**Kick-off: ceiling-mounted plasma cutting robot arm**

We build beam-cutting cells to order, each for one steel fabricator. The bought-in robots leave us waiting on one supplier and can't cut the underside of a beam. We want our own, about 40 a year.

**Work**
- Beams up to 500 mm wide and 350 mm high pass with their tops 1,350 mm below the cell ceiling. Cut the top, both sides and the underside. The conveyor is open at the cut.
- Find and measure each beam before cutting.
- Payload 14 kg on an ISO 9409-1-50-4-M6 flange. The torch is a 400 A type with a 50 mm body and a 48 mm lead.
- Return the torch tip to within 0.5 mm.
- Go from the underside on one side to the underside on the other in 6 s.
- Parked, leave 250 mm clear over the beams.

**Fitting in**
- The cell steel takes each end on four M16, 280 mm apart across and 50 and 195 mm above ceiling level. The end faces are 1,585 mm apart.
- At most 1,350 mm of height above the ceiling, and 650 kg.
- 230 V three-phase, 3 kW mean.

**Conditions and safety**
- Two shifts in sparks, slag and metal dust. The arm is to be IP65.
- Nothing may fall when power fails. A trapped person must be freed by moving the arm's joints by hand, one at a time.
- Running past a joint's limit at full speed must cost a cheap part, not a joint.

**Money and shop**
- €60,000 a set for parts and labour, and €30,000 for all tooling.
- We are a machining and fabrication shop. Our laser stops at 20 mm steel, and two fitters assemble each machine.

## Design

**Getting under the beam**

The underside sets the layout. I carry the torch at 55° to the flange axis, which puts the wrist centre 277 mm behind the tip along the torch and 219 mm to one side. With the torch pointing up, the wrist centre is 1,350 + 350 + 277 = 1,977 mm below the ceiling.

I first try a six-axis arm fixed over the middle of the beam. To get round the edge it needs about 1,300 mm from shoulder to wrist. The payload alone then loads the shoulder with 14 × 9.81 × 1.45 = 199 N m, before the longer links are counted, so the shoulder and elbow drives grow.

Instead I keep a short arm, 425 + 425 mm, and move its base: 800 mm across the beam and 500 mm down. Raised, the shoulder joint is 768 mm below the ceiling, so the wrist would be 1,209 mm away and out of reach. Lowered, the drop is 709 mm. From the end of the traverse the sideways distance is 400 + 50 − 219 = 231 mm, which makes 746 mm against 850 mm available. The elbow bends outward, clear of the beam.

**Lift and traverse**

The lift is a 160 mm square steel tube with 10 mm walls, one metre long, on two size 25 rails. A telescopic ram would save height, but I have 1,350 mm and the tallest energy chain needs 1,217. Fully lowered, the tube hangs 730 mm below its lower blocks. Stretched out, the arm puts about 360 N m on it and tilts its end by M·L/EI = 5.5 × 10⁻⁵ rad, under 0.1 mm at the tool.

The traverse runs on two 100 × 200 × 10 mm tubes. With the whole machine's 5.9 kN in the middle of one, it sags about 0.1 mm.

Each axis has a rack and a 1.5 kW gearmotor: 4.8 N m × 20 × 0.95 / 0.025 m = 3.65 kN. I estimate 2.55 kN hanging on the lift. A counterbalance would take room and add mass to the traverse, so I leave it out and fit two spring-applied rail brakes of 3 kN. On that estimate either one holds the load, and between moves the motor can rest.

Frames are S235, cut and welded, and the rail and block seats are milled afterwards. Welding distortion would otherwise go straight into the guides. Ground shims take up what remains. Plate up to 20 mm is laser-cut. The 30 mm mounting plate is beyond our laser and is plasma-cut.

**Six joints, one pattern**

Stretched level, the upper arm, elbow, forearm and wrist (18, 13, 8 and 5 kg, estimated) and 14 kg centred 50 mm beyond the flange load axis 2 with about 328 N m. Axis 3 sees 126 N m.

A hollow motor round the cable bore would make a short joint, but needs special windings, brakes and encoders. I put an ordinary frameless motor beside the bore, with a spur pair driving a hollow cycloidal reducer. Axes 1 to 4 use this module in three sizes:

- Axes 1 and 2: 5 N m × 92.6 × 0.85 = 394 N m, rated at 390, with 800 peak.
- Axis 3: 2.3 × 90.2 × 0.85 = 176 N m, rated at 175, with 350 peak.
- Axis 4: 0.95 × 55.6 × 0.85 = 45 N m, rated at 44, against about 21 N m from the payload on a bent wrist.

At 800 N m, each of the eight M8 output screws on a 39 mm radius takes 2.6 kN, which a friction of 0.15 only just carries at about 17 kN of clamping. The class 12.9 screws can pull harder, but what the cast aluminium under their washers bears has to be worked out. The reducers and their crossed roller bearings still need their makers' ratings confirmed.

A wrist with its motors at the joint would be bulky near the arc. I put both motors in the forearm, with ground duplex worms of 45:1. Axis 5 gives 0.95 × 45 × 0.7 = 30 N m against 21. Axis 6 goes on through mitre gears and is held to 12 N m, enough for 14 kg placed 87 mm off its axis. That torque also reacts on axis 5, which has only 30 − 21 = 9 N m to spare with the flange level, so there the limit is 65 mm. The wrist housing is slanted 12.5°, which shifts the tilt range to +140/−115°.

**Running past a limit**

Stretched and loaded, the arm has about 30 kg m² about axis 1. At 400°/s that is some 730 J. A rubber stop that gives 10 mm would peak near 2 × 730 / 0.01 = 146 kN. I use turned aluminium cups that fold: about 35 kN over 20 mm is 700 J, and the brake adds some 70. The axis 3 cups are smaller. Axis 1 needs a full turn, so its stop slides 40° each way in a track milled in the base.

**Castings, gears and cables**

Base and shoulder are cast iron; the upper arm, elbow and forearm are A356 aluminium, because their weight hangs on every drive behind them. All five are sand-cast. Die casting would give thinner walls, but its dies can't be paid for from €30,000 at 40 sets. Base, upper arm and forearm have 1.5° of draft, and the joint faces and seats are milled. Gear and motor housings are turned from 6061. The modules' pinions and wheels are 16MnCr5, hardened and ground. Reducers, motors, brakes, worms, mitre gears, rails and racks are bought.

Sparks rule out motor cables on the outside. They run through the joints in PTFE-lined tubes. In the tightest, on axis 3, the loom fills about 48% of a 20.4 mm bore, so it can twist between clips. The stiff 48 mm torch lead can't follow, so it hangs outside from a long spring and a clip on the upper arm. Pleated bellows close the ceiling slot and wrap the lift.

Two profile sensors in sheet steel boxes find the beam. A scanner in the torch mount measures it through a side slot, behind a 3 mm copper shield.

**Building and servicing it**

Two fitters can't work inside a half-built arm, so each module is built on the bench and bolted into its casting. Shoulder comes first, then base and upper arm, then the elbow with the forearm already on it. The wrist is shimmed aside and slides in last. The loom's last clips then go on in the upper arm, oil is filled and the covers are closed. Track, carriage and ram are built separately, and the arm is bolted underneath with four M12. Oil plugs and the scanner's glass can be reached later. To change a crush cup, the link over it has to be unbolted.

**Check against the brief**

- Beam faces: reach met, 746 of 850 mm at the underside. Clearance of elbow and torch lead round a real beam is to be tested.
- Finding and measuring the beam: sensors provided; to be tested.
- Parked clearance: met, 288 mm.
- Height above the ceiling: met, 1,217 mm. The end ties take the given M16 pattern, but the cell steel must leave room for a terminal box behind the rear tie and for the chain's trough, which runs 185 mm past the front one.
- Mass: 490 kg estimated, but about 600 with every chain, conduit and cable counted. That leaves 50 kg, too little on an estimate, so 650 isn't shown until the machine is weighed. If it is over, the frame's plates must be lightened.
- 14 kg: motor torque is enough on every axis, within the offsets above. Reducer and bearing ratings are to be confirmed.
- Side to side in 6 s: to be tested. 1.25 s up, 2 s across and 1.25 s down leave 1.5 s for ramps and for swinging the arm out from under the beam and back.
- 0.5 mm: to be tested. Gear play at the tip is about 0.05 mm each from axis 1's spur pair and axis 5, and 0.07 from axis 6. The reducers' lost motion, the gear play of axes 2 to 4 and the traverse rack's 0.04 mm come on top.
- IP65: seals are provided on the arm; to be tested. Lift and traverse lie open above the bellows.
- 230 V: met, but the rail brakes also need compressed air from the cell to release them. 3 kW mean: to be tested, since the motors add up to 7.65 kW if all run at once.
- Two shifts: gear and bearing life to be tested. Against sparks and slag the torch has a fire sleeve, but the bellows are plain fabric so far; a flame-resistant cloth must be specified and tried.
- Nothing falls: met with both rail brakes, 6 kN against an estimated 2.55. Whether one alone is enough is to be confirmed by weighing. Axis 2's brake holds 8 × 92.6 = 741 N m against 328.
- Freeing by hand: to be tested. On axes 1 to 4 a hand has to turn the gears backwards. On axes 2 and 3 the arm's weight can do so too, with up to 328 N m, and drop a released link on the person. The board must brake the freed motor through its windings, or a prop must hold the link first; neither is in the model yet. A battery-backed board releases one arm brake at a time, but the worms may lock at rest. I keep them for a slim wrist, so each has a 3 mm hexagon socket in its tip, behind a plug in the fork's rim that the same key opens. With half lost to friction, axis 5's full 30 N m takes 30 / (45 × 0.5) = 1.3 N m at the key, and 30° takes under four turns, while a second person holds the brake button on the base. Winding axis 5 also rolls the flange as far as it tilts, and the key's way past the torch has to be tried in each pose. If the open hole faces down, the wrist's oil runs out, and it must be refilled before the arm works again. The lift has no release, because the arm would drop. The traverse has none either: it runs level, but the brief asks this only of the arm's joints.
- Overrun: missed on axes 4 to 6, which have the controller's limits but no crush stops. Elbow and wrist can't be released until each of the three has a replaceable one, and may grow for it. On axes 4 and 6, which turn 270° each way, it must slide as on axis 1; on axis 5 it must act before the torch mount strikes the wrist. The model doesn't yet have these three stops. On axes 1 to 3, to be tested. Axis 1 comes out just short: its 0.8 kg rotor, a ring of 23 mm outer and 11 mm inner radius, adds about 55 J at 6,200 rpm, so 785 J meet the 770 that cup and brake take. The cup must be made to take more, and a full-speed crash may bend the sliding stop as well as use up a cup. Lift and traverse run onto polyurethane buffers, whose rating has to be checked against ½ × 600 × 0.4² = 48 J and the drive's push.
- €60,000 and tooling: not costed. Both need a priced parts list, assembly hours and pattern prices before release. Sand casting, one module pattern, bought gears and welded frames serve them.

One more limit comes from the torch mount: with it fitted, axis 5 must stay below +100°.

design.py (build123d, millimetres) builds the pieces and their assembly, and ends with product, the parts list, where each made piece names the folder of its shop programs. Its other words: bodies: what moves as one, the first standing still; joins: how the copies of a body hold; joints: a tree, each at 0 in the pose drawn; stops: copies that meet at the end of a range; couples: gears, screws, belts and cables; followers: pushed along until they touch; cables: drawn only; order: each copy with the way it comes from, and how far; show: about six seconds of the product at work; stands: false if it is held, hung or bolted down; mounted: what a wall, door or bench holds; pushed: stays until it is moved on; slings: cloth or cord fast to two bodies; yearly: how many are made in a year; spec: the ratings, loads, sizes and flows of such a product; drives: what moves each axis; tools: tool points with their payload; tolerances: datums, sizes and fits that matter, by piece. Part 1 of 6:

FILE: design.py
"""Ceiling-hung six-axis plasma cutting robot, with its lift, traverse, torch and scanner."""

import math
from functools import cache
from types import SimpleNamespace as Sizes

from build123d import *


# Axes. The arm's frames have z along each link and y along axes 2, 3 and 5.
BASE_LEVEL = 772  # the base face, above the lowest point of the tool
SHOULDER_HEIGHT, SHOULDER_OFFSET = 478, 50
ARM_LENGTH, FOREARM_OFFSET, FOREARM_LENGTH, FLANGE_REACH = 425, 50, 425, 100
POSE = {1: 15, 2: 124, 3: -129.5, 4: -50, 5: -86, 6: 0}
LIMITS = {1: (-180, 180), 2: (-130, 147.5), 3: (-145, 145), 4: (-270, 270), 5: (-115, 140), 6: (-270, 270)}
TRAVERSE_STROKE, LIFT_STROKE = 800, 500

# Fits, and metric screws
LEAD_IN, EDGE_BREAK = 0.5, 0.3  # the second is ground on the cut edges of plates that are too large to tumble
PILOT_PLAY, REGISTER_PLAY, BOND_GAP, KEYED_PLAY, FLOAT_PLAY, SHIM_PLAY = 0.04, 0.15, 0.06, 0.03, 0.02, 0.15  # on the diameter
BEARING_GRIP, CUP_GRIP, SEAL_GRIP = 0.01, 0.04, 0.3  # on the diameter; a bearing's is that of k5 on a shaft, and of M6 in a housing
SMALL_BEARING_GRIP, GROMMET_GRIP, SLEEVE_GRIP = 0.006, 1.2, 1.5  # on the diameter; the first is for journals up to 10
PITCH = {3: 0.5, 4: 0.7, 5: 0.8, 6: 1, 8: 1.25, 10: 1.5, 12: 1.75}
TAP_DRILL = {3: 2.5, 4: 3.3, 5: 4.2, 6: 5, 8: 6.8, 10: 8.5, 12: 10.2}
CLEARANCE = {3: 3.4, 4: 4.5, 5: 5.5, 6: 6.6, 8: 9, 10: 11, 12: 13.5}
HEAD = {3: 5.5, 4: 7, 5: 8.5, 6: 10, 8: 13, 10: 16, 12: 18}
COUNTERBORE = {3: 6.5, 4: 8, 5: 10, 6: 11, 8: 14, 10: 18, 12: 20}
KEY_SIZE = {3: 2.5, 4: 3, 5: 4, 6: 5, 8: 6, 10: 8, 12: 10}
DRILL_POINT = 140
CLINCH = {3: (4.2, 6.3, 1.5), 4: (5.4, 7.9, 2)}  # self-clinching nuts: hole, body, height

# Joint modules: large for axes 1 and 2, medium for axis 3, small for axis 4, whose motor the wrist shares
# A module's z points to its output, from the face under the reducer, and its x to the motor. Names in _r are radii.
# Bearings and seals are (bore, outside, width); screws are (thread, length); crush cups are (outside, wall, length), and lie at (radius, z).
# A motor's socket is (angle, reach, height over the encoder's back); a hybrid plug screws onto it, and the first number of its size is that thread.
M23 = Sizes(name="Large motor plug", thread=23, nose=9, body=24, d=26, length=60, amps=30, grams=110)
M15 = Sizes(name="Motor plug", thread=15, nose=7, body=17, d=19, length=42, amps=14, grams=30)
LARGE = Sizes(
    name="large", outer_r=108, step_r=104, thick=38, chamber_r=72, chamber=18, bolt_r=97, bolt=(8, 45), seat_r=90, notch_r=102, seat=18,
    flange_r=88, flange=12, case_r=74, case_bolt_r=81, case_bolt=(6, 25), case_bolts=8, spigot=4, height=50, cord=2,
    output_r=50, output_bolt_r=39, output_bolt=(8, 25), output_bolts=8, floor=12, reduction=21, cross_roller=(100, 136, 14),
    tube_r=17.5, tube_bore_r=15.5, tube_seal=(35, 45, 7), sleeve_r=34, hub_r=21.5, wheel_bolt_r=28, wheel_bolt=(4, 16),
    module=1.25, teeth=75, face=11, nose=10, key=(3, 8), bearing=(17, 35, 10), seal=(17, 28, 7), hub=22, tail=12,
    can_r=42, stator_r=38.5, stator=96, rotor_r=23, ear=(21, 44.5), ear_r=6, can_flange=8, can_bolt=(5, 20),
    brake=26, encoder=16, brake_bolt_r=30, brake_bolt=(4, 50), lead=6, spring=0.6, plug=M23, socket=(90, 0, 15),
    output_pin=(8, 20), case_dowel=(6, 20), washer=(8.4, 16, 1.6),
    stop_foot=13, stop_dowel=(6, 32), stop_reach=93, cup=(16, 2, 38), cup_at=(84, 36), cup_screw=(4, 10))
MEDIUM = Sizes(
    name="medium", outer_r=88, step_r=85, thick=32, chamber_r=57, chamber=15, bolt_r=79, bolt=(6, 35), seat_r=72, notch_r=79, seat=16,
    flange_r=71, flange=10, case_r=59, case_bolt_r=65, case_bolt=(5, 20), case_bolts=8, spigot=3, height=42, cord=2,
    output_r=40, output_bolt_r=31, output_bolt=(8, 20), output_bolts=6, floor=10, reduction=21, cross_roller=(80, 108, 12),
    tube_r=12.5, tube_bore_r=11, tube_seal=(25, 35, 7), sleeve_r=27, hub_r=16, wheel_bolt_r=22, wheel_bolt=(4, 12),
    module=1, teeth=73, face=9, nose=8, key=(2, 6), bearing=(12, 28, 8), seal=(12, 22, 6), hub=16, tail=10,
    can_r=32, stator_r=29, stator=76, rotor_r=18, ear=(16, 34), ear_r=4.5, can_flange=7, can_bolt=(4, 16),
    brake=20, encoder=14, brake_bolt_r=22, brake_bolt=(3, 40), lead=5, spring=0.45, plug=M15, socket=(200, 34, -5),
    output_pin=(6, 16), case_dowel=(5, 16), washer=(8.4, 16, 1.6),
    stop_foot=10, stop_dowel=(5, 28), stop_reach=73.5, cup=(12, 1.5, 24), cup_at=(67, 29), cup_screw=(3, 8))
SMALL = Sizes(
    name="small", outer_r=62, step_r=60, thick=28, chamber_r=41, chamber=13, bolt_r=56, bolt=(4, 30), seat_r=50, notch_r=57, seat=12,
    flange_r=51.5, flange=8, case_r=42.5, case_bolt_r=47, case_bolt=(4, 16), case_bolts=6, spigot=3, height=34, cord=1.5,
    output_r=30, output_bolt_r=23, output_bolt=(5, 16), output_bolts=6, floor=8, reduction=15, cross_roller=(60, 78, 9),
    tube_r=10, tube_bore_r=8.5, tube_seal=(20, 28, 5), sleeve_r=21, hub_r=12.5, wheel_bolt_r=17.5, wheel_bolt=(3, 10),
    module=0.8, teeth=63, face=7, nose=6, key=(2, 6), bearing=(8, 22, 7), seal=(8, 16, 5), hub=11, tail=6,
    can_r=23, stator_r=20, stator=74, rotor_r=12, ear=(11.5, 24.5), ear_r=3.5, can_flange=6, can_bolt=(3, 12),
    brake=16, encoder=13, brake_bolt_r=14.5, brake_bolt=(3, 35), lead=3.5, spring=0.35, plug=M15, socket=(90, 8, 11),
    output_pin=(5, 12), case_dowel=(4, 12), washer=(5.3, 10, 1))
PINION_TEETH, BACKLASH = 17, 0.02  # backlash in modules, off each wheel: 0.05 at full reach from axis 1
HOUSING_STEP, CAN_PILOT, OUTPUT_PILOT, END_TURNS = 4, 2, 3, 6
WINDING_GAP, BRAKE_PILOT, SPOT_FACE = 2, 2, 1.5  # the first lies between the 230 V end turns and their housing
SPRING_ROOM, SPRING_FREE, SPRING_WAVES = 1, 1.5, 3  # the wave washer behind a rotor's floating bearing gives 100, 73 and 57 N
STOP_OVERRUN, STOP_DOWEL_ANGLE, POST_ANGLE, CUP_FLOOR = 1.5, 12, 7, 3  # axes 1 to 3 meet their stops so many degrees past the controller's limits
DOWEL_GRIP, DOWEL_ROOM = 0.01, 0.1  # of the stop fingers' m6 dowels, and round the dowels in a reducer's flange, which its pilot centres; on the diameter
SLOT_ROOM, PIN_POSITION = 0.5, 0.05  # at each end of a dowel's slot; the zone for a hub's pin hole
DIAMOND_PLAY, DIAMOND_LAND, DIAMOND_ANGLE = 0.02, 0.2, 30  # a diamond pin's head is f7; its lands are so many diameters wide, and its flats lean away from them
SEAT_RELIEF = 0.3  # a gear housing's rim stands so far off its casting, so that it bears only on the register's floor, under its bolts
DRAG_RADII, DRAG_THICK, DRAG_HALF, DRAG_DOG, DRAG_TRAVEL = (76, 96, 109), 20, 40, 4.5, 40  # the sliding stop of axis 1; the last three are degrees to each side
DRAG_PLAY, DRAG_SINK, DRAG_STEP, KEEPER_THICK, KEEPER_ANGLES = 0.4, 3, 17.8, 3, (90, 150, 210, 270)  # its track is milled into a step round the base's well
BOLT_ANGLES, NOTCH_ANGLE = (55, 105, 155, 205, 255, 305), 40
WHEEL_BOLTS, BRAKE_BOLT_ANGLES = 4, (30, 150, 270)
OIL_PLUG, ACCESS_PLUG, LEVEL_PORT_Z = (8, 1, 8), (12, 1.5, 10), 20  # DIN 906, flush: thread, pitch, length; axis 1 is filled up to the port in its reducer
WRIST_SOCKET = 33  # a wrist motor's plug lies beside it, so far from its axis
LINER_WALL, LINER_GRIP = 0.8, 0.1  # PTFE, pressed into each guide tube; the grip is on the diameter
# The harness is clamped on both sides of each twisting joint, in rubber-lined clips that close a little under the bundle
CLIP_BORES, CLIP_LINING, CLIP_WIDTH, CLIP_TAB = {"Large": 21, "Medium": 16, "Small": 12}, 2.5, 12, 1.6
BRACKET_HEIGHT, BRACKET_FOOT, BRACKET_SCREWS = 30, (16, 36, 18), (21, 30)  # from the clip's screw: where its foot begins and ends, and the foot's width
for size in (LARGE, MEDIUM, SMALL):
    size.offset = size.module * (PINION_TEETH + size.teeth) / 2  # from the joint's axis to the motor's
    size.ratio = size.reduction * size.teeth / PINION_TEETH
    size.wheel_top = -size.spigot - 1
    size.bearing_seat = size.bearing[1] - BEARING_GRIP
    size.journal = size.bearing[0] + (BEARING_GRIP if size.bearing[0] > 10 else SMALL_BEARING_GRIP)
    size.flat = 0.4 * size.tail  # from the axis to the flat that drives brake and encoder
    size.web = size.thick - size.chamber  # the floor that holds bearing and seal
    size.can = size.stator + 2 + size.bearing[2] + SPRING_ROOM + 3
    size.lead_r = size.stator_r - 1.5 - size.lead / 2
    size.ears = [(x * size.ear[0], y * size.ear[1]) for x, y in ((1, 1), (-1, 1), (-1, -1), (1, -1))]
    size.nose_root = -size.web - 1.5  # along the motor, whose z points away from the gears
    size.output_pin_seat = Rot(0, 0, 180 / size.output_bolts) * Pos(size.output_bolt_r, 0)  # between two bolts; the pilot centres the link, and the pin only clocks it
    size.case_dowel_angles = (120,) if size is SMALL else (180 - STOP_DOWEL_ANGLE, 180 + STOP_DOWEL_ANGLE)
    size.seat_dowel_at = (-size.bolt_r, 0)
    size.key_z = size.nose_root - (size.face + 1) / 2

# Base
FOOT, FOOT_CORNER_R, FOOT_THICK, FOOT_BOLT_SPAN, FOOT_DOWEL = 270, 30, 22, 220, 8
FOOT_DOWELS = [(110, 75), (-110, -85)]
BASE_R, BASE_STEP, COLUMN_R, BASE_TOP, BASE_WALL = 123, 193, 119, 222, 10
DRAFT = 1.5  # the walls of base, upper arm and forearm lean to leave the sand
BULGE_WIDTH, BULGE_TOP = 150, 140
PANEL, PANEL_Z, PANEL_THICK, PANEL_WINDOW = (132, 122), 64, 6, (104, 98)
PANEL_SCREWS = [(x, y) for x in (-59, 59) for y in (-53, 0, 53)]
PANEL_SOCKET, PANEL_SOCKET_HOLE, PANEL_SOCKET_FLANGE, PANEL_SOCKET_SCREWS = (0, 29), (82, 35), (113, 43), (103, 32)  # heavy-duty connector, size 16B
CONNECTOR, HOOD_HEIGHT, HOOD_ENTRY, HOOD_GLAND = (93, 43, 29), 60, 60, (34, 20)  # its housing; the hood's side entry lies so far off the panel
SELECTOR = Sizes(name="Brake selector", at=(-14, -19), panel=PANEL_THICK, bush=10, pitch=0.75, body=22, depth=16, nut=14, stem=(6, 14))
BUTTON = Sizes(name="Brake button", at=(16, -19), panel=PANEL_THICK, bush=7, pitch=0.75, body=10, depth=14, nut=10, stem=(4.5, 9))
BOARD, BOARD_AT, BOARD_HOLES, BOARD_SPACER, BOARD_PLUG = (56, 70), (0, -19), (48, 62), 30, (-21, 10)
BASE_EARTH, EARTH_BOSS = (-70, -45), (16, 2)  # the boss for the earth stud, faced bare: diameter, height
BASE_CLIP_X, BASE_ACCESS_ANGLE = -66, 60  # the boss for the harness clip, and where the oil ports of axis 1 are reached through the wall
GASKET = 0.8  # cut from 1 mm sheet, and squeezed

# Shoulder. Its head runs askew from the cover to the axis 2 seat, and the piece's y lies along the head.
SHOULDER_FOOT, SHOULDER_FACE, SHOULDER_WALL, HEAD_SKEW = 223, 126, 9, 15
COLUMN = [(122, 358), (120, 405), (113, 445), (92, 490), (50, 525), (0, 535)]  # (radius, height) of the domed column
HEAD_X, HEAD_END_R, HEAD_BLEND = 18, 110, 10
HEAD_RINGS = [(-103, 14, 94), (-72, 10, 102), (10, -2, 104)]  # (y, slant, radius)
LUG = (30, 34, 134)  # the zero lug on the column: width, height, reach
SHOULDER_COVER = Sizes(name="shoulder", r=92, mouth_r=70, screw_r=78, turn=-104, pocket=20, earth=20)
ELBOW_COVER = Sizes(name="elbow", r=86, mouth_r=62, screw_r=70, turn=81, pocket=16, earth=180)
COVER_RIM, COVER_DOME, COVER_SPIGOT, COVER_SEAT, COVER_FLANGE, COVER_THREAD = 5, 17, 6, 4, 13, 8.5
PRY_NOTCH = (12, 8, 2)  # under the rim, beside each screw: width, reach, height
EARTH_TAB = (10, 8, 13)  # behind the flange: the stud's distance inside the mouth, and the tab's radius and thickness

# Upper arm
ARM_INNER, ARM_BEVEL, ARM_OUTER, ARM_WALL = 162, 184, 252, 9
ARM_HUB_R, ARM_END_R, ARM_WAIST, ARM_WAIST_Z, ARM_WAIST_R = 110, 90, 76, 325, 60
ARM_COVER, ARM_COVER_WALL, ARM_COVER_EDGE_R = 20, 5, 10
ARM_SCREWS = [(x * s, z) for x, z in ((58, -78), (92, 58), (77, 190), (64, 310), (48, 486)) for s in (-1, 1)]
ARM_BOSS_R, ARM_RIBS, ARM_CLIP_SEAT, ARM_CLIP_PAD = 10, (165, 275), 232, (56, 20)
LEAD_CLIP_AT, ZERO_MARK_AT = (222, 325), (-44, 326)

# Elbow
ELBOW_R, ELBOW_COVER_Y, ELBOW_SLANT, ELBOW_END, ELBOW_WALL, NECK_BLEND = 88, -66, 12, 164, 8, 4
ELBOW_NECK = [(80, 0), (77, 85), (69, ELBOW_END)]  # (radius, z)

# Forearm: rounded sections as (z, reach to -x, reach to +x, half width in y, corner radius)
FOREARM_START, FOREARM_WALL = 166, 5
FOREARM_ROWS = [(FOREARM_START, 69, 69, 69, 67), (200, 66, 59, 68.5, 52), (250, 60, 57, 68, 26)]
HATCH_X, HATCH_THICK, HATCH_RIM, HATCH_PAD = 55, 3, 11, 6.5
HATCH = [(0, 226, 26), (30, 303, 12), (-30, 303, 12)]  # corner circles as (y, z, radius)
HATCH_SCREWS = [(0, 205.5), *[(side * y, z) for y, z in ((24, 240), (31, 274), (34, 305)) for side in (1, -1)]]
FOREARM_PLUG_AT, FOREARM_PLUG_SEAT = (64.5, 0, 173.5), 11  # it closes the thread for the zero fixture
USER_SOCKET = Sizes(name="User socket", at=(0, 232), panel=HATCH_THICK, bush=12, pitch=1, body=15, depth=9, nut=17, stem=(10.5, 11))

# Wrist. Its frame is slanted to the forearm, with z along the worms.
WRIST_SLANT, WRIST_FACE, WRIST_BAND, WRIST_SPIGOT = 12.5, -90, 20, 2
WRIST_END, WRIST_END_X, WRIST_CORNER_R = (112, 133), 21, 11
WRIST_MOUTH, WRIST_MOUTH_CORNER = (101, 125), 12
WRIST_SCREWS = [(WRIST_END_X + x, y) for x in (-48, 48) for y in (-60, 60)]
CHEEK_R, FORK_GAP, CHEEK, CHEEK_BOSS, CHEEK_CHAMFER = 55, 21.5, 51, 55, 3
RELIEF_Z, RELIEF_HEIGHT, RELIEF_STEPS = -61, 51, ((65, 25, 57), (48, 20, 50))  # lets the flange in at +140: width, corner radius, floor's x
CAP_R, CAP_THICK, CAP_SPIGOT, CAP_SCREW_R, CAP_ANGLES, WHEEL_ROOM_R = 45, 3, 4.5, 41, (60, 140, 220, 300), 36.5
JACK_ANGLES, JACK_SCREW = (90, 270), 4  # threads that push a cap off
# Ground duplex worms in throated wheels: 350 MPa on the flanks at 30 N m (DIN 3996), where the bronze bears 520
WORM_MODULE, WORM_PITCH_D, WORM_TEETH, WORM_Y, WORM_HALF, WHEEL_FACE, WHEEL_R = 1.5, 14, 45, 38.5, 11, 9, 36
WORM_X = (WORM_MODULE * WORM_TEETH + WORM_PITCH_D) / 2
WORM_LEAD = math.pi * WORM_MODULE
WORM_BACKLASH, MITRE_BACKLASH = 0.005, 0.01  # of each mesh, as set by its shim: 0.05 and 0.07 at the torch's tip
WORM_ROOM, WORM_SHIM, WORM_NUT, WORM_HEXAGON = 18, (12, 17, 1), (12, 20, 5), 6  # shims and nuts are (bore, outside, width)
WORM_BEARING, WORM_TIP_BEARING, WORM_TIP_Z, WORM_BEARING_Z, WORM_NUT_ROOM = (12, 32, 10), (6, 10, 9), 14, -94, (26, 16)
WORM_OUTER_SHIM, WORM_NIP = (27, 31.8, 0.5), 0.04  # the motor plate nips the outer rings so much, through a shim that is ground to suit
WORM_COLLAR, WORM_SLEEVE, WORM_SOCKET, WORM_SLIT, COLLAR_SCREW_AT = (10, 22, 8), 8.7, 14, 1, 7.8  # the collar shuts the worm's slit end on the motor's hexagon
WORM_KEY = (3, 4)  # the socket in a worm's tip, where a key winds it by hand through the rim plug's hole: across flats, depth
TILT_BEARING, TILT_SEAL, SEAL_LIP, TILT_SHIM = (50, 65, 7), (50, 58, 4), 0.8, (50, 54, 0.5)
CROSS_BEARING, CROSS_TIP_BEARING, CROSS_SPRING, CROSS_FLANGE_R, CROSS_SPACER_D = (15, 28, 7), (12, 24, 6), 0.35, 16.5, 16
FLANGE_BEARING, SPINDLE_BEARING, FLANGE_SEAL, SPINDLE_SHIM = (25, 37, 7), (20, 32, 7), (28, 38, 7), (20, 23.5, 0.5)
DRUM_R, DRUM_HALF, NECK_END, NOSE_END, NOSE_FLANGE = 44, 21, 52, 84, 5
DRUM_BEVEL, DRUM_BEVEL_HALF, NOSE_RINGS, NOSE_RING = 6, 135, (75, 79), (1, 0.4)  # the bevel is 30 degrees, and runs so far round each way
DRUM_BORE, DRUM_FLOOR, DRUM_RECESS, DRUM_PASSAGE = 37, 10.5, 1.5, 25
DRUM_SCREW_ANGLES, TILT_DOWEL_ANGLES = (20, 160, 215, 270, 325), (188, 352)  # from x toward the nose, clear of the mitre gear
TILT_PILOT, TILT_SCREW_R, TILT_DOWEL, TRUNNION_SCREW_R, TRUNNION_BORE = 20, 20.5, (5, 28), 22, 34
ROLL_WHEEL_BORE, ROLL_SCREW_R, ROLL_DOWEL, ROLL_WEB = 17, 13, (4, 10), 5
# Mitre gears: 170 MPa in the roots at 12 N m, and 350 at 25
MITRE_MODULE, MITRE_TEETH, MITRE_FACE, MITRE_D, MITRE_HUB, MITRE_BORE, MITRE_BACK, MITRE_TOE = 2, 18, 8, 36.4, 29, 14, 31, 13.5
FLANGE_BEARING_Z, MITRE_KEY, MITRE_SHIM, MITRE_WASHER = 68, (5, 16), (14, 23.5, 0.5), (5.3, 20, 1.5)
WRIST_PLUG_Z, RIM_PLUG_Z, RIM_PLUG_SEAT, DRUM_PLUG_ANGLE = -61, 29, 11, 135
FLANGE_D, FLANGE_THICK, FLANGE_PCD, FLANGE_RECESS, FLANGE_PIN = 63, 10, 50, 31.5, 6  # ISO 9409-1-50-4-M6

# Tool, in the flange's frame
ADAPTER_R, ADAPTER_THICK, SENSOR_SCREW_R, SENSOR_END, STEM_R, STEM_SCREW_R = 42.5, 12, 36, 58, 27, 18
TORCH_D, TORCH_ANGLE, TORCH_THROUGH, TORCH_BACK, TORCH_TIP, TORCH_SLEEVE = 50, 55, (-14, 158), -70, 140, 3
TORCH_RINGS, TORCH_KNURL = (102, 112, 122), (2.5, 60)  # grooves in the retaining cap; their width, and the flutes between them
CLAMP_FROM, CLAMP_TO, CLAMP_HEIGHT, CLAMP_GAP = 30, 70, 31, 0.5
MOUNT_WIDTH, MOUNT_UNDER = 74, 100
MOUNT_OUTLINE = [(-36, SENSOR_END), (50, SENSOR_END), (50, 8), (88, -24), (MOUNT_UNDER, -14), (MOUNT_UNDER, 114)]
SCANNER_POCKET, SCANNER_Z, SCANNER = (52, 96, 38), 56, (44, 84, 30)
CABLE_WAY, CABLE_WAY_Z = 9, 76  # from the scanner through the mount
MOUNT_SLOT = (83, 72, 56, 6)  # x, z, length and width of the window that the scanner looks through
SHIELD_THICK, SHIELD_SCREWS = 3, [(y, z) for y in (-31.5, 0, 31.5) for z in (-6, 50, 109) if (y, z) != (0, 50)]
LEAD_D = 48  # its sleeve is smooth
LEAD_FIRST_LOOP = [(130, -182, -60), (173, -180, -129), (252, -165, -202), (332, -165, -255), (368, -163, -324), (374, -110, -404), (356, 0, -478), (302, 90, -517), (238, 180, -489),
                   (183, 260, -419), (57, 330, -317)]  # from the base face
LEAD_ALONG_ARM = [(112, 222, 255), (107.5, 222, 325), (112, 215, 445), (78, 200, 513), (10, 165, 541), (-68, 90, 524)]
LEAD_SECOND_LOOP = [(-490, 110, -344), (-482, 50, -456), (-451, 15, -570), (-383, 10, -646), (-306, 30, -661), (-240, 70, -629)]
CABLE_BEND = 3.2  # in diameters

# Mounting plate, tray and boxes, in the cell's frame
RISER, RISER_THICK = 266, 20
PLATE, PLATE_Y, PLATE_THICK = (404, 394), -25, 30
PLATE_LEVEL = BASE_LEVEL + RISER_THICK
FRONT, FRONT_SCREWS, SHEET, TRAY_HEIGHT = -225, (-150, -50, 50, 150), 3, 35
TRAY_HALF, TRAY_END, TRAY_BACK, TRAY_NECK, TRAY_WING, TRAY_NOTCH = 205, 747, -110, 330, -20, 140
TRAY_BOLTS, LEAD_OUTLET, TRUNK_AT, HANGER_AT = [(-180, -150), (180, -150)], (116, -170), (152, 125), (368, -130)
GLAND, GLAND_THICK, GLAND_HOLE, LEAD_HOLE = (70, 66), 8, LEAD_D + 4, LEAD_D + 6
OUTRIGGER, OUTRIGGER_END, OUTRIGGER_SCREW, PLATE_EARTH = (-212, -182), 572, (555, -197), (130, 20)  # it carries the tray's overhang
DUCT_FROM, DUCT_TO, DUCT_TOP, DUCT_SCREWS, THIN_SHEET = 230, 735, 66, (370, 520, 670), 2
TRAY_SEAMS, SEAM, STRIP = (TRAY_HALF, 338), 0.8, (390, 30)  # the front flange is in three lengths; strips go on round the bellows' ends
BOX_WIDTH, BOX_DEPTH, BOX_FRONT, BOX_LIP, BOX_HEM, BOX_WINDOW = 214, 80, -220, 18, 12, (110, 14)
NEAR_BOX = Sizes(name="tall", x=-31, height=150, screws=(20, 70, 120))
FAR_BOX = Sizes(name="low", x=640, height=84, screws=(14, 39, 64))
LASER, LASER_LEAD, LASER_GLAND = (130, 40, 60), 28, 6
PLEATS, PLEAT_DEPTH, CLOTH = 20, 20, 1

# Lift and traverse, above the cell's ceiling; but for bellows, ledges and the undersides of the beams
RAM, RAM_WALL, RAM_TOP, RAM_CAP_THICK, RAM_END, RAM_END_THICK = 160, 10, BASE_LEVEL + 1070, 15, 150, 20
RAIL_SEAT, SEAT_ROOM = 2, 4  # rails and racks lie against a shoulder, in seats that are milled so deep after welding
CARRIAGE_LEVEL, CARRIAGE_THICK, FRAME_THICK, FRAME_FRONT, FRAME_BACK = BASE_LEVEL + 217, 20, 15, -116, 95
CHEEK_BAND, SADDLE_SINK, SADDLE_DOWEL, SADDLE_DOWEL_Y = 64, 1, (6, 24), 12  # the cheeks' seats are so wide, and the saddle's so deep
COLLAR_STEP, COLLAR_TOP, SLOT_WIDTH = 31, 105, 360
WALL_TOP, WALL_FLANGE, WALL_SCREW_X, WALL_SCREWS = 83, 23, 192, (-180, 0, 180)  # side walls shut the slot between the collars
WIPER, WIPER_SQUEEZE = (10, 6), 0.5
BEAM, BEAM_WALL, BEAM_X, BEAM_LEVEL, TRACK_FROM, TRACK_TO, TIE_THICK = (100, 200), 10, 240, BASE_LEVEL + 290, -1245, 320, 10
RAIL, RAIL_PITCH, BLOCK, BLOCK_HOLES, GUIDE_HEIGHT = (23, 22), 60, (48, 84, 30), 35, 36  # size 25 profile rail
SHIM, BLOCK_THREAD = 2, 12  # a shim on each block is ground to suit the gap to its milled seat
LEDGE, LEDGE_FROM, LEDGE_SCREW_X, LEDGE_PITCH, BELLOWS_HALF = 48, 182, 215, 300, 188.5
TRACK_RAIL_X, TRACK_RAIL, TRACK_BLOCKS = 255, (-1200, 280), (-330, -105, 60)  # a block beside the traverse's gearmotor, and one beside each end of a cheek
LIFT_RAIL, LIFT_BLOCKS = (BASE_LEVEL + 210, BASE_LEVEL + 1050), (BASE_LEVEL + 280, BASE_LEVEL + 480)
RAIL_BRAKE, RAIL_BRAKE_Z = (60, 90), sum(LIFT_BLOCKS) / 2  # either of the two holds the lift without its motor
SADDLE_SCREWS = (-105, -90, -10, 70, 85)  # in pairs at a cheek's ends, where the rocking carriage pulls hardest
RACK, RACK_MODULE, RACK_PINION_TEETH, RACK_PITCH, LIFT_RACK_TEETH, TRACK_RACK_TEETH, RACK_RUN_IN = 24, 2, 25, 125, 92, 140, 6
RACK_PINION_R = RACK_MODULE * RACK_PINION_TEETH / 2
LIFT_MOTOR_Z, TRAVERSE_MOTOR_AT = BASE_LEVEL + 420, (175, -300)
GEARMOTOR, GEARMOTOR_LENGTH, GEARMOTOR_PILOT, GEARMOTOR_HOLES = 90, 280, 80, 100  # its slots lie on this circle
MESH_SETTING, RACK_BACKLASH = 1.5, 0.04  # a gearmotor slides so far each way in its slots, and is set to this play
GEARMOTOR_SHAFT, GEARMOTOR_REACH, GEARMOTOR_SHOULDER, GEARMOTOR_KEY, GEARMOTOR_KEY_Z = 22, 51, 7, (6, 36), -26.5
PINION_HUB, PINION_WASHER = 38, (32, 5)
SADDLE_LEVEL = BEAM_LEVEL + BEAM[1] - RAIL_SEAT + GUIDE_HEIGHT + SHIM
SADDLE_FROM, SADDLE_TO = -415, 290
BUFFER, STOP_POST_D, STOP_Y, TIE_HEIGHT, TIE_BUFFER_X, RAM_WINDOW, CEILING_PLEATS = (40, 30), 30, 112, 270, 150, (-112, 86), 22
CAP_BUFFERS = [(0, 135), (0, -135)]
JUNCTION, JUNCTION_AT, JUNCTION_GLAND, SUPPLY_GLAND = (72, 240, 130), (-178, 40), 14, -75
LID_GLAND = TRUNK_AT[1] - JUNCTION_AT[1]
SADDLE_EARTH, TIE_EARTH, TIE_BOLTS = (-202, 255), (215, 106), [(x, z) for x in (-140, 140) for z in (50, 195)]  # the cell holds each tie by four M16
BRAKE_LEAD_HOLE = (-154, 215)
SUPPLY_D, SUPPLY_X, HOSE_X = 28, -388, -332
COUPLING, COUPLING_HOLES, COUPLING_SPIGOT = 70, 54, 52
# Torch lead and trunk cable run in steel conduits that move with the ram, and touch nothing on the carriage
LEAD_CONDUIT, TRUNK_CONDUIT, CONDUIT_WALL, CONDUIT_ROOM, CONDUIT_WINDOW = 57, 42, 2, 4, (22, 60)  # the small leads leave by the window: diameter, height
CONDUITS = ((LEAD_OUTLET, LEAD_CONDUIT), (TRUNK_AT, TRUNK_CONDUIT))
TRUNK_D, TRUNK_HOLE, TRUNK_SEAL = 22, 38, 12
TRUNK_CABLES = [((0, 0), TRUNK_D), ((-5.5, -13), 5), ((5.5, -13), 5), ((0, -14), 3.5)]
# Energy chains: one along the track, and two that stand over the ram, which keep the plasma hose apart from the signals
CHAIN_HEIGHT, CHAIN_WALL, CHAIN_END, CHAIN_SCREWS = 76, 8, 60, 32
POST, POST_WALL, CHAIN_MAST, CHAIN_POST, CHAIN_ARM, CHAIN_ARM_Y = 60, 4, 330, 130, 200, -385  # square tube that holds their ends
TRAVERSE_CHAIN = Sizes(width=120, r=150, x=-358, legs=(80, 480))
TRUNK_CHAIN = Sizes(width=76, r=(TRUNK_AT[0] - JUNCTION_AT[0]) / 2, legs=(435, 90))
HOSE_CHAIN = Sizes(width=TRUNK_CHAIN.width, r=(LEAD_OUTLET[0] - HOSE_X) / 2, legs=TRUNK_CHAIN.legs)
TROUGH_FROM, TROUGH_TO, TROUGH_WIDTH, TROUGH_WALLS, TROUGH_SCREW_Z = -1440, 295, 136, (105, 45), 90  # it reaches past the front tie, as far as the chain's bow goes


# Sketches and hole features that many pieces share

def polar(r, angle):
    return r * math.cos(math.radians(angle)), r * math.sin(math.radians(angle))


def ring_of(r, count, start=0):
    return [polar(r, start + 360 * k / count) for k in range(count)]


def square_of(x, y=None):
    return [(a * x / 2, b * (y or x) / 2) for a, b in ((1, 1), (-1, 1), (-1, -1), (1, -1))]


def frame(origin=(0, 0, 0), x=(1, 0, 0), z=(0, 0, 1)):
    return Plane(origin, x_dir=x, z_dir=z).location


def along_x(x):
    """x and y of a sketch become y and z."""
    return frame((x, 0, 0), (0, 1, 0), (1, 0, 0))


def outline(*corners):
    """A face in XY. A corner is (x, y) or (x, y, chamfer); ("arc", x, y) is a point on an arc between its neighbours."""
    points = []
    for before, corner, after in zip(corners[-1:] + corners, corners, corners[1:] + corners[:1]):
        if corner[0] == "arc":
            points.append((Vector(corner[1:]), True))
        elif len(corner) == 3:
            here = Vector(corner[:2])
            points += [(here + (Vector(other[:2]) - here).normalized() * corner[2], False) for other in (before, after)]
        else:
            points.append((Vector(corner), False))
    edges = []
    for k, (point, on_arc) in enumerate(points):
        (following, curved), (last, _) = points[(k + 1) % len(points)], points[(k + 2) % len(points)]
        if not on_arc:
            edges.append(Edge.make_three_point_arc(point, following, last) if curved else Edge.make_line(point, following))
    face = Face(Wire(edges))
    return face if face.normal_at().Z > 0 else -face


def half_section(*corners):
    """The half section of a round piece, from (radius, z) corners."""
    return Plane.XZ * outline(*corners)


def belt(*circles):
    """The face inside a belt laid anticlockwise round circles (x, y, radius); a negative radius makes a hollow."""
    ways = []
    for (x0, y0, r0), (x1, y1, r1) in zip(circles, circles[1:] + circles[:1]):
        ways.append(math.degrees(math.atan2(y1 - y0, x1 - x0) - math.acos((r0 - r1) / math.hypot(x1 - x0, y1 - y0))))
    corners = []
    for (x, y, r), first, last in zip(circles, ways[-1:] + ways, ways):
        sweep = (last - first) % 360 if r > 0 else -((first - last) % 360)
        start, middle, end = [(x + u, y + v) for u, v in (polar(r, first + sweep * part) for part in (0, 0.5, 1))]
        corners += [start, ("arc", *middle), end]
    return outline(*corners)


def rounded(width, height, r, x=0, y=0):
    return belt(*[(x + u, y + v, r) for u, v in square_of(width - 2 * r, height - 2 * r)])


def eased(face, r, *near):
    """The face with its corners rounded: all, or those nearest the given points."""
    return face.fillet_2d(r, [face.vertices().sort_by_distance(point)[0] for point in near] or face.vertices())


def disc(r):
    return Face(Wire.make_circle(r))


def hexagon(across_flats):
    return outline(*ring_of(across_flats / math.sqrt(3), 6))


def sector(inner, outer, half):
    """Part of a ring, half degrees to each side of +x."""
    return outline(polar(outer, -half), ("arc", outer, 0), polar(outer, half), polar(inner, half), ("arc", inner, 0), polar(inner, -half))


def tube_section(inner, outer, start, end, edge=0):
    chamfer = (edge,) if edge else ()
    return half_section(*[(r, z, *(chamfer if r else ())) for r, z in ((inner, start), (outer, start), (outer, end), (inner, end))])


def cut_round(*corners):
    add(Solid.revolve(half_section(*corners), 360, Axis.Z), mode=Mode.SUBTRACT)


def bore(d, depth, lead_in=0.0):
    """A flat-bottomed or through hole, down from each active location."""
    mouth = [(d / 2 + lead_in, 0), (d / 2, -lead_in)] if lead_in else [(d / 2, 0)]
    cut_round((0, 0), *mouth, (d / 2, -depth), (0, -depth))


def tapped(d, depth):
    """A blind thread, over its tap drill's hole."""
    r, floor = TAP_DRILL[d] / 2, -depth - 2 * PITCH[d]
    cut_round((0, 0), (d / 2, 0), (d / 2, -depth), (r, -depth), (r, floor), (0, floor - r / math.tan(math.radians(DRILL_POINT / 2))))


def reamed(d, depth):
    """A blind hole for a dowel, with the drill's point."""
    cut_round((0, 0), (d / 2, 0), (d / 2, -depth - 0.5), (0, -depth - 0.5 - d / 2 / math.tan(math.radians(DRILL_POINT / 2))))


def holes(spots, d, level, depth):
    with Locations(*[(x, y, level) for x, y in spots]):
        bore(d, depth)


def dowel_slot(spot, d, toward=(0, 0)):
    """It points at the pilot or dowel that places the piece, so that their distance need not be close."""
    return frame(spot, Vector(toward) - Vector(spot)) * belt((-SLOT_ROOM, 0, d / 2), (SLOT_ROOM, 0, d / 2))


def radial_slots(spots, d, level, depth):
    extrude([Pos(0, 0, level) * dowel_slot(spot, d) for spot in spots], -depth, mode=Mode.SUBTRACT)


def counterbored(d, depth, sunk, wide=None):
    r, head = CLEARANCE[d] / 2, (wide or COUNTERBORE[d]) / 2
    cut_round((0, 0), (head, 0), (head, -sunk), (r, -sunk), (r, -depth), (0, -depth))


def countersunk(d, depth):
    r, head = CLEARANCE[d] / 2, 1.12 * d  # ISO 10642
    cut_round((0, 0), (head, 0), (r, r - head), (r, -depth), (0, -depth))


def key_depth(width):
    """DIN 6885: how deep a key lies in its shaft."""
    return 0.6 * width


def keyseat(d, key, z):
    """A closed keyseat on the +x side of a shaft along z."""
    width, length = key
    seat = belt((-(length - width) / 2, 0, width / 2), ((length - width) / 2, 0, width / 2))
    extrude(frame((d / 2 - key_depth(width), 0, z), (0, 0, 1), (1, 0, 0)) * seat, width, mode=Mode.SUBTRACT)


def keyway_reach(d, width):
    return d / 2 + width - key_depth(width) + 0.2


def keyway(d, width, start, end):
    reach = keyway_reach(d, width)
    extrude(Pos(0, 0, start) * outline((0, -width / 2), (reach, -width / 2), (reach, width / 2), (0, width / 2)), end - start, mode=Mode.SUBTRACT)


def flank(module, teeth, thinning):
    """Root, start, middle and tip of an involute flank, as (radius, half the tooth's angle there)."""
    pitch_r = module * teeth / 2
    base_r, root_r, tip_r = pitch_r * math.cos(math.radians(20)), pitch_r - 1.25 * module, pitch_r + module
    involute = lambda r: math.tan(math.acos(min(base_r / r, 1))) - math.acos(min(base_r / r, 1))
    half = lambda r: math.degrees((math.pi * module / 2 - thinning) / 2 / pitch_r + involute(pitch_r) - involute(r))
    start_r = max(base_r, pitch_r - module)
    foot = max(half(start_r), 180 / teeth - math.degrees(0.2 * module / root_r) if start_r > base_r else 0)
    return [(root_r, foot), *[(r, half(r)) for r in (start_r, pitch_r, tip_r)]]


def gear_outline(module, teeth, thinning):
    """Involute teeth of 20 degrees, the first on +x."""
    root, start, middle, tip = flank(module, teeth, thinning)
    corners = []
    for k in range(teeth):
        at = lambda point, side: polar(point[0], 360 * k / teeth + side * point[1])
        corners += [at(root, -1), at(start, -1), ("arc", *at(middle, -1)), at(tip, -1), at(tip, 1), ("arc", *at(middle, 1)), at(start, 1), at(root, 1)]
    return outline(*corners)


# Frames of the seats, each in the piece that has it
AXIS_1_LEVEL = SHOULDER_FOOT + HOUSING_STEP - LARGE.thick
MODULE_Y = SHOULDER_FACE - HOUSING_STEP + LARGE.thick
AXIS_4_LEVEL = FOREARM_START + OUTPUT_PILOT - SMALL.height
ELBOW_FACE = MODULE_Y - FOREARM_OFFSET - MEDIUM.thick + HOUSING_STEP
SKEW = Rot(0, 0, HEAD_SKEW)
SEAT_1 = frame((0, 0, AXIS_1_LEVEL), (-1, 0, 0), (0, 0, -1))
SEAT_2 = SKEW * frame((SHOULDER_OFFSET, MODULE_Y, SHOULDER_HEIGHT), (0, 0, -1), (0, 1, 0))
SEAT_3 = frame((0, MODULE_Y - FOREARM_OFFSET, 0), (1, 0, 0), (0, 1, 0))
SEAT_4 = frame((0, 0, AXIS_4_LEVEL), (-1, 0, 0), (0, 0, 1))
HUB_1, HUB_4 = SEAT_1, SEAT_4
HUB_2, HUB_3 = [frame((0, MODULE_Y, z), (1, 0, 0), (0, 1, 0)) for z in (0, ARM_LENGTH)]
SIDEWAYS = frame(z=(0, -1, 0))  # x and y of a sketch become x and z


def head_ring(y, slant):
    return Pos(HEAD_X, y, SHOULDER_HEIGHT) * Rot(-slant, 0, 0) * SIDEWAYS


SHOULDER_COVER.seat = head_ring(*HEAD_RINGS[0][:2])
ELBOW_COVER.seat = Pos(0, ELBOW_COVER_Y, 0) * Rot(ELBOW_SLANT, 0, 0) * SIDEWAYS
PANEL_SEAT = frame((-FOOT / 2, 0, PANEL_Z), (0, -1, 0), (-1, 0, 0))
HATCH_SEAT = frame((HATCH_X, 0, 0), (0, 1, 0), (1, 0, 0))
FOREARM_PLUG = frame(FOREARM_PLUG_AT, (0, 1, 0), (1, 0, 0))
WRIST = Pos(0, 0, FOREARM_LENGTH) * Rot(0, WRIST_SLANT, 0)
WRIST_BACK = WRIST_FACE - WRIST_SPIGOT
WRIST_WEB = CAN_PILOT + SMALL.seal[2] + 1
WRIST_PLATE = WORM_NUT_ROOM[1] + WRIST_WEB
TILT_SIDE, ROLL_SIDE = frame(z=(0, 1, 0)), frame(z=(0, -1, 0))
TORCH_AXIS = Pos(TORCH_THROUGH[0], 0, TORCH_THROUGH[1]) * Rot(0, TORCH_ANGLE, 0)
CLAMP_FACE = TORCH_AXIS * frame((0, 0, (CLAMP_FROM + CLAMP_TO) / 2), (0, 0, 1), (-1, 0, 0))
CLAMP_SCREWS = square_of(24, 62)
SHIELD_SEAT = frame((MOUNT_UNDER, 0, 0), (0, 1, 0), (1, 0, 0))
FLIP = Rot(180, 0, 0)


# Joint modules

def motor_frame(m):
    """On the back of the gear housing, z pointing away from the gears."""
    return Pos(m.offset, 0, -m.thick) * FLIP


def radial(r, angle, z):
    return Rot(0, 0, angle) * frame((r, 0, z), (0, 1, 0), (1, 0, 0))


def oil_ports(m):
    """Through the rim to the chamber's floor, opposite each other: the lower one drains, and the upper one fills and vents."""
    return [radial(m.outer_r, angle, OIL_PLUG[0] / 2 - m.chamber) for angle in (0, 180)]


def cut_port(plug, wall):
    """A plug's thread, over its tap drill's hole through the wall."""
    d, pitch, length = plug
    cut_round((0, 0), (d / 2, 0), (d / 2, -length - 3 * pitch), ((d - pitch) / 2, -length - 3 * pitch), ((d - pitch) / 2, -wall), (0, -wall))


def cut_motor_seat(m, seat):
    """The motor's pilot, front bearing and shaft seal, in a floor m.web thick."""
    with Locations(seat):
        bore(2 * m.can_r, CAN_PILOT, LEAD_IN)
        bore(m.seal[1], m.web)
    with Locations(seat * Pos(0, 0, -CAN_PILOT)):
        bore(m.bearing_seat, m.bearing[2], LEAD_IN)


def gear_housing_section(m):
    groove_r, groove = m.chamber_r + 1.35 * m.cord, 0.8 * m.cord
    seal_r, seal_floor, step = m.tube_seal[1] / 2, -m.chamber - m.tube_seal[2], HOUSING_STEP + SEAT_RELIEF - m.thick
    return half_section(
        (m.tube_r + 1, -m.thick), (m.step_r - REGISTER_PLAY / 2, -m.thick, LEAD_IN), (m.step_r - REGISTER_PLAY / 2, step), (m.outer_r, step, LEAD_IN),
        (m.outer_r, 0, 1), (groove_r, 0), (groove_r, -groove), (m.chamber_r, -groove, 0.3), (m.chamber_r, -m.chamber),
        (seal_r, -m.chamber, LEAD_IN), (seal_r, seal_floor), (m.tube_r + 1, seal_floor))


def case_bolt_spots(m):
    return ring_of(m.case_bolt_r, m.case_bolts, 180 / m.case_bolts)


def case_dowel_spots(m):
    return [polar(m.case_bolt_r, angle) for angle in m.case_dowel_angles]


def case_dowel_depth(m):
    """The stop finger's two dowels go through the reducer's flange, and so clock it too."""
    return m.case_dowel[1] / 2 if m is SMALL else m.stop_dowel[1] - m.stop_foot - m.flange


def bracket_seat(m):
    """On the back of the gear housing, for the harness bracket; its x points to the joint's axis."""
    return Rot(0, 0, 0 if m is LARGE else 90) * Pos(0, 0, -m.thick) * FLIP


def make_gear_housing(m):
    with BuildPart() as housing:
        revolve(gear_housing_section(m), Axis.Z)
        with Locations(*[polar(m.bolt_r, angle) for angle in BOLT_ANGLES]):
            counterbored(m.bolt[0], m.thick, m.bolt[0] + 0.5)
        with Locations(*case_bolt_spots(m)):
            tapped(m.case_bolt[0], m.case_bolt[1] - m.flange + 1.5)
        with Locations(*case_dowel_spots(m)):
            reamed(m.case_dowel[0], case_dowel_depth(m))
        with Locations(Pos(*m.seat_dowel_at, -m.thick) * FLIP):
            reamed(m.case_dowel[0], m.case_dowel[1] / 2)
        cut_motor_seat(m, motor_frame(m))
        with Locations(motor_frame(m)), Locations(*m.ears):
            tapped(m.can_bolt[0], m.can_bolt[1] - m.can_flange + 1.5)
        with Locations(*oil_ports(m)):
            cut_port(OIL_PLUG, m.outer_r - m.chamber_r + 1)
        if m is not SMALL:
            with Locations(*bracket_screws(m.name.capitalize(), bracket_seat(m))):
                tapped(4, 8.5)
    return housing.part


def can_flange_outline(m, x=0, y=0):
    ears = [(x + u, y + v, m.ear_r) for u, v in m.ears]
    return belt((x + 0.5, y, m.can_r), *ears[:2], (x - 0.5, y, m.can_r), *ears[2:])


def brake_pilot_r(m):
    return m.bearing[1] / 2 - 1.5


def can_section(m):
    """As turned, with its flange still round."""
    rim, pilot, wall = math.hypot(*m.ear) + m.ear_r + 0.5, m.can_r - PILOT_PLAY / 2, m.stator + 2
    seat_r, shoulder, body_r, floor = (m.bearing[1] + FLOAT_PLAY) / 2, m.stator - END_TURNS, m.can_r - 0.3, wall + m.bearing[2] + SPRING_ROOM
    return half_section(
        (m.stator_r, 0.2 - CAN_PILOT, LEAD_IN), (pilot, 0.2 - CAN_PILOT, LEAD_IN), (pilot, 0), (rim, 0), (rim, m.can_flange), (body_r, m.can_flange),
        (body_r, m.can, 1), (brake_pilot_r(m), m.can), (brake_pilot_r(m), floor), (seat_r, floor), (seat_r, wall, LEAD_IN),
        (m.stator_r - 1, wall), (m.stator_r - 1, shoulder, 0.3), (m.stator_r, shoulder))


def brake_bolt_spots(m):
    return [polar(m.brake_bolt_r, angle) for angle in BRAKE_BOLT_ANGLES]


def make_motor_housing(m):
    end_wall = m.can - m.stator - 2
    with BuildPart() as can:
        revolve(can_section(m), Axis.Z)
        extrude(disc(2 * m.can_r) - can_flange_outline(m), m.can_flange, mode=Mode.SUBTRACT)
        with Locations((0, 0, m.can_flange)), Locations(*m.ears):
            bore(CLEARANCE[m.can_bolt[0]], m.can_flange)
        with Locations((0, 0, m.can)), Locations(*brake_bolt_spots(m)):
            bore(m.brake_bolt[0], end_wall)
        with Locations((0, m.lead_r, m.can)):
            bore(m.lead, end_wall)
    return can.part


def rotor_nose(m, wrist=False):
    """Its diameter as turned, its root and its tip."""
    root = WORM_END - (WRIST_BACK - WRIST_PLATE)
    return (WORM_HEXAGON + 1, 0.2 - root, 2 - root - WORM_SOCKET) if wrist else (m.nose - KEYED_PLAY, m.nose_root, m.nose_root - m.face - 1)


def rotor_shaft_section(m, stock=0, wrist=False):
    """Stock is left on the journals for grinding."""
    (nose, root, tip), journal, hub, tail = rotor_nose(m, wrist), m.journal / 2 + stock, m.hub / 2, m.tail / 2
    rear, end = m.stator + 2, m.can + m.brake + m.encoder - 4
    return half_section(
        (0, tip), (nose / 2, tip, LEAD_IN), (nose / 2, root), (journal, root, 0.3), (journal, -CAN_PILOT), (hub, -CAN_PILOT), (hub, 2),
        (hub + 1.5, 2), (hub + 1.5, END_TURNS), (hub, END_TURNS), (hub, rear, LEAD_IN), (journal, rear), (journal, m.can - 2, 0.3),
        (tail, m.can - 2), (tail, end, LEAD_IN), (0, end))


def beyond_flat(x):
    return outline((x, -10), (10, -10), (10, 10), (x, 10))

def cut_tail_bore(m):
    """A hub's bore, which the flat drives and retaining compound holds."""
    extrude(disc((m.tail + BOND_GAP) / 2) - beyond_flat(m.flat + BOND_GAP / 2), m.brake, mode=Mode.SUBTRACT)


def cut_tail_flat(m):
    extrude(Pos(0, 0, m.can) * beyond_flat(m.flat), m.brake + m.encoder, mode=Mode.SUBTRACT)


def make_rotor_shaft(m):
    with BuildPart() as shaft:
        revolve(rotor_shaft_section(m), Axis.Z)
        keyseat(m.nose, m.key, m.key_z)
        cut_tail_flat(m)
    return shaft.part


def make_bearing_spring(bearing, thick):
    """A wave washer, drawn at its free height."""
    r, rise, steps = bearing[1] / 2 - 0.2, SPRING_FREE - thick, 8
    levels = [rise * (1 - math.cos(math.pi * k / steps)) / 2 for k in range(steps + 1)]
    slope = Solid.make_loft([Rot(0, 0, 180 / SPRING_WAVES * k / steps) * tube_section(0.8 * r, r, z, z + thick).outer_wire() for k, z in enumerate(levels)])
    with BuildPart() as washer:
        with PolarLocations(0, SPRING_WAVES):
            add([slope, slope.mirror(Plane.XZ)])
    return washer.part


def pinion_section(m, stock=0):
    """The blank; stock is left in the bore for grinding."""
    r, tip = m.nose / 2 - stock, m.module * (PINION_TEETH / 2 + 1)
    return half_section((r, 0, 0.3 + stock), (tip, 0), (tip, m.face + 1), (r, m.face + 1, 0.3 + stock))


def make_pinion(m):
    with BuildPart() as pinion:
        revolve(pinion_section(m), Axis.Z)
        extrude(gear_outline(m.module, PINION_TEETH, BACKLASH * m.module), m.face + 1, mode=Mode.INTERSECT)
        keyway(m.nose, m.key[0], 0, m.face + 1)
    return pinion.part


def input_wheel_section(m, stock=0):
    r, tip = m.hub_r - stock, m.module * (m.teeth / 2 + 1)
    return half_section((r, 0, LEAD_IN + stock), (tip, 0), (tip, m.face), (r, m.face, LEAD_IN + stock))


def make_input_wheel(m):
    with BuildPart() as wheel:
        extrude(gear_outline(m.module, m.teeth, BACKLASH * m.module), m.face)
        cut_round((0, 0), (m.hub_r + LEAD_IN, 0), (m.hub_r, LEAD_IN), (m.hub_r, m.face - LEAD_IN), (m.hub_r + LEAD_IN, m.face), (0, m.face))
        with Locations(FLIP), PolarLocations(m.wheel_bolt_r, WHEEL_BOLTS):
            counterbored(m.wheel_bolt[0], m.face, m.wheel_bolt[0] + 0.4)
    return wheel.part


def guide_tube_section(m):
    end = 3 - m.thick
    return half_section((m.tube_bore_r, end, LEAD_IN), (m.tube_r, end, LEAD_IN), (m.tube_r, m.height - 3), (m.tube_r + 3, m.height - 3),
                        (m.tube_r + 3, m.height), (m.tube_bore_r, m.height, 1))


def make_guide_tube(m):
    with BuildPart() as tube:
        revolve(guide_tube_section(m), Axis.Z)
    return tube.part


def make_liner(m):
    """It lines the guide tube and the link's floor, on which its flared end lies."""
    inner, outer, top = m.tube_bore_r - LINER_WALL, m.tube_bore_r + LINER_GRIP / 2, m.height + m.floor + SPOT_FACE
    with BuildPart() as liner:
        section = outline((inner, -m.thick), (outer, -m.thick), (outer, top), (outer + 3, top), (outer + 3, top + LINER_WALL), (inner, top + LINER_WALL))
        revolve(Plane.XZ * eased(eased(section, 1, (outer, top)), 1 + LINER_WALL, (inner, top + LINER_WALL)), Axis.Z)
    return liner.part


def roller_level(m):
    """Where the reducer's crossed roller bearing begins."""
    return m.height - 10 - m.cross_roller[2]


LEVEL_PORT = radial(LARGE.case_r, 0, LEVEL_PORT_Z)


def make_reducer_case(m):
    pilot, ring_r, seat_r, top = m.chamber_r - PILOT_PLAY / 2, m.cross_roller[1] / 2 - 3, m.cross_roller[1] / 2, m.height - OUTPUT_PILOT - 1
    with BuildPart() as case:
        revolve(half_section((ring_r, -m.spigot), (pilot, -m.spigot, LEAD_IN), (pilot, 0), (m.flange_r, 0), (m.flange_r, m.flange, LEAD_IN), (m.case_r, m.flange),
                             (m.case_r, top, 1), (seat_r, top), (seat_r, roller_level(m)), (ring_r, roller_level(m))), Axis.Z)
        with Locations((0, 0, m.flange)), Locations(*case_bolt_spots(m)):
            bore(CLEARANCE[m.case_bolt[0]], m.flange)
        holes(case_dowel_spots(m), m.case_dowel[0] + DOWEL_ROOM, m.flange, m.flange)
        if m is LARGE:
            with Locations(LEVEL_PORT):
                bore(OIL_PLUG[0], m.case_r - ring_r + 1)
    return case.part


def output_thread(m):
    return m.output_bolt[1] - m.floor + 2


def make_reducer_output(m):
    """Cycloid discs and their carrier, as one body."""
    disc_r, level, bore_r = m.cross_roller[1] / 2 - 3.05, roller_level(m), m.tube_r + BOND_GAP / 2
    with BuildPart() as output:
        revolve(half_section((m.sleeve_r + 0.05, -2), (disc_r, -2), (disc_r, level - 1), (m.output_r + 2, level - 1), (m.output_r + 2, level), (m.output_r, level),
                             (m.output_r, m.height, LEAD_IN), (m.tube_r + 3.2, m.height), (m.tube_r + 3.2, m.height - 3), (bore_r, m.height - 3),
                             (bore_r, level), (m.sleeve_r + 2.05, level), (m.sleeve_r + 2.05, 1.9), (m.sleeve_r + 0.05, 1.9)), Axis.Z)
        with Locations((0, 0, m.height)), PolarLocations(m.output_bolt_r, m.output_bolts):
            bore(m.output_bolt[0], output_thread(m))
        with Locations(Pos(0, 0, m.height) * m.output_pin_seat):
            bore(m.output_pin[0], m.output_pin[1] / 2)
    return output.part


def make_reducer_input(m):
    """The hollow eccentric shaft."""
    pilot, inner = m.hub_r - PILOT_PLAY / 2, m.tube_r + 0.8
    with BuildPart() as shaft:
        revolve(half_section((inner, m.wheel_top - 4), (pilot, m.wheel_top - 4, LEAD_IN), (pilot, m.wheel_top), (m.sleeve_r, m.wheel_top),
                             (m.sleeve_r, 2), (m.sleeve_r + 2, 2), (m.sleeve_r + 2, roller_level(m) - 0.1), (inner, roller_level(m) - 0.1)), Axis.Z)
        with Locations(Pos(0, 0, m.wheel_top) * FLIP), PolarLocations(m.wheel_bolt_r, WHEEL_BOLTS):
            bore(m.wheel_bolt[0], 3 * m.wheel_bolt[0])
    return shaft.part


def make_stator(m):
    r, turns_r, inner, shoulder = m.stator_r - BOND_GAP / 2, m.stator_r - 1 - WINDING_GAP, m.rotor_r + 0.5, m.stator - END_TURNS
    with BuildPart() as stator:
        revolve(half_section((inner + 1, 0, 1), (turns_r, 0, 1), (turns_r, END_TURNS), (r, END_TURNS), (r, shoulder), (turns_r, shoulder), (turns_r, m.stator, 1),
                             (inner + 1, m.stator, 1), (inner + 1, shoulder), (inner, shoulder), (inner, END_TURNS), (inner + 1, END_TURNS)), Axis.Z)
    return stator.part


def make_rotor(m):
    with BuildPart() as rotor:
        revolve(tube_section((m.hub + BOND_GAP) / 2, m.rotor_r, END_TURNS, m.stator - END_TURNS, LEAD_IN), Axis.Z)
    return rotor.part


def make_brake(m):
    """Coil body and armature round the friction disc, with a channel for the leads. Its pilot enters the motor housing, and its recess centres the encoder."""
    room, neck, seat_r = m.brake_bolt_r - 3, m.tail / 2 + 2.1, brake_pilot_r(m)
    pilot, floor = seat_r - PILOT_PLAY / 2, m.brake - BRAKE_PILOT - 0.2
    with BuildPart() as brake:
        revolve(half_section((neck, -BRAKE_PILOT), (pilot, -BRAKE_PILOT, LEAD_IN), (pilot, 0), (m.stator_r - 2, 0), (m.stator_r - 2, m.brake), (seat_r, m.brake, 0.3), (seat_r, floor),
                             (neck, floor), (neck, 8), (room, 8), (room, 3), (neck, 3)), Axis.Z)
        with Locations((0, 0, m.brake)), Locations(*brake_bolt_spots(m)):
            bore(CLEARANCE[m.brake_bolt[0]], m.brake)
        with Locations((0, m.lead_r + 2, m.brake / 2)):
            Box(m.lead, m.lead + 4, m.brake, mode=Mode.SUBTRACT)
        with Locations((4.5, m.lead_r, m.brake)):
            bore(2.5, 5)
    return brake.part


def make_brake_disc(m):
    hub, rim = m.tail / 2 + 2, m.brake_bolt_r - 3.5
    with BuildPart() as friction:
        revolve(half_section((0, 0.5), (hub, 0.5), (hub, 3.1), (rim, 3.1), (rim, 7.9), (hub, 7.9), (hub, 12), (0, 12)), Axis.Z)
        cut_tail_bore(m)
    return friction.part


def socket_frame(m, wrist=False):
    """On the encoder: the shoulder that the plug screws up to, with z toward the lead."""
    angle, reach, height = m.socket
    return frame((0, WRIST_SOCKET, -3), z=(0, 0, -1)) if wrist else radial(reach, angle, m.encoder + height)


def make_encoder(m, wrist=False):
    """Its metal housing carries the motor's keyed hybrid socket, whose leading earth contact is bonded to it."""
    room, neck, pilot, plug = m.brake_bolt_r - 3, m.tail / 2 + 2.1, brake_pilot_r(m) - PILOT_PLAY / 2, m.plug
    length, stem = (m.encoder + 3, WRIST_SOCKET - room - 1) if wrist else (m.socket[1] - room - 1, 0) if m is MEDIUM else (plug.body, m.socket[2])
    with BuildPart() as encoder:
        revolve(half_section((neck, -BRAKE_PILOT), (pilot, -BRAKE_PILOT, LEAD_IN), (pilot, 0), (m.stator_r - 2, 0), (m.stator_r - 2, m.encoder, 0.5), (0, m.encoder),
                             (0, m.encoder - 3), (room, m.encoder - 3), (room, 2), (neck, 2)), Axis.Z)
        with Locations(socket_frame(m, wrist)):
            add(Solid.revolve(half_section((0, -length), (plug.body / 2, -length, 1), (plug.body / 2, 0), (plug.thread / 2, 0), (plug.thread / 2, plug.nose, LEAD_IN), (0, plug.nose)), 360, Axis.Z))
        if stem:  # the foot of an angled socket
            toward = (0, 1, 0) if wrist else (0, -1, 0)
            extrude(socket_frame(m, wrist) * frame((0, 0, 6.5 - length if wrist else -length / 2), z=toward) * disc((m.encoder - 2 if wrist else plug.body - 3) / 2), stem)
        with Locations((0, 0, m.encoder)), Locations(*brake_bolt_spots(m)):
            bore(CLEARANCE[m.brake_bolt[0]], m.encoder)
    return encoder.part


def make_encoder_disc(m):
    hub, rim = m.tail / 2 + 2, m.brake_bolt_r - 4
    with BuildPart() as code:
        revolve(half_section((0, 0.5), (hub, 0.5), (hub, 5), (rim, 5), (rim, 6.5), (hub, 6.5), (hub, 8), (0, 8)), Axis.Z)
        cut_tail_bore(m)
    return code.part
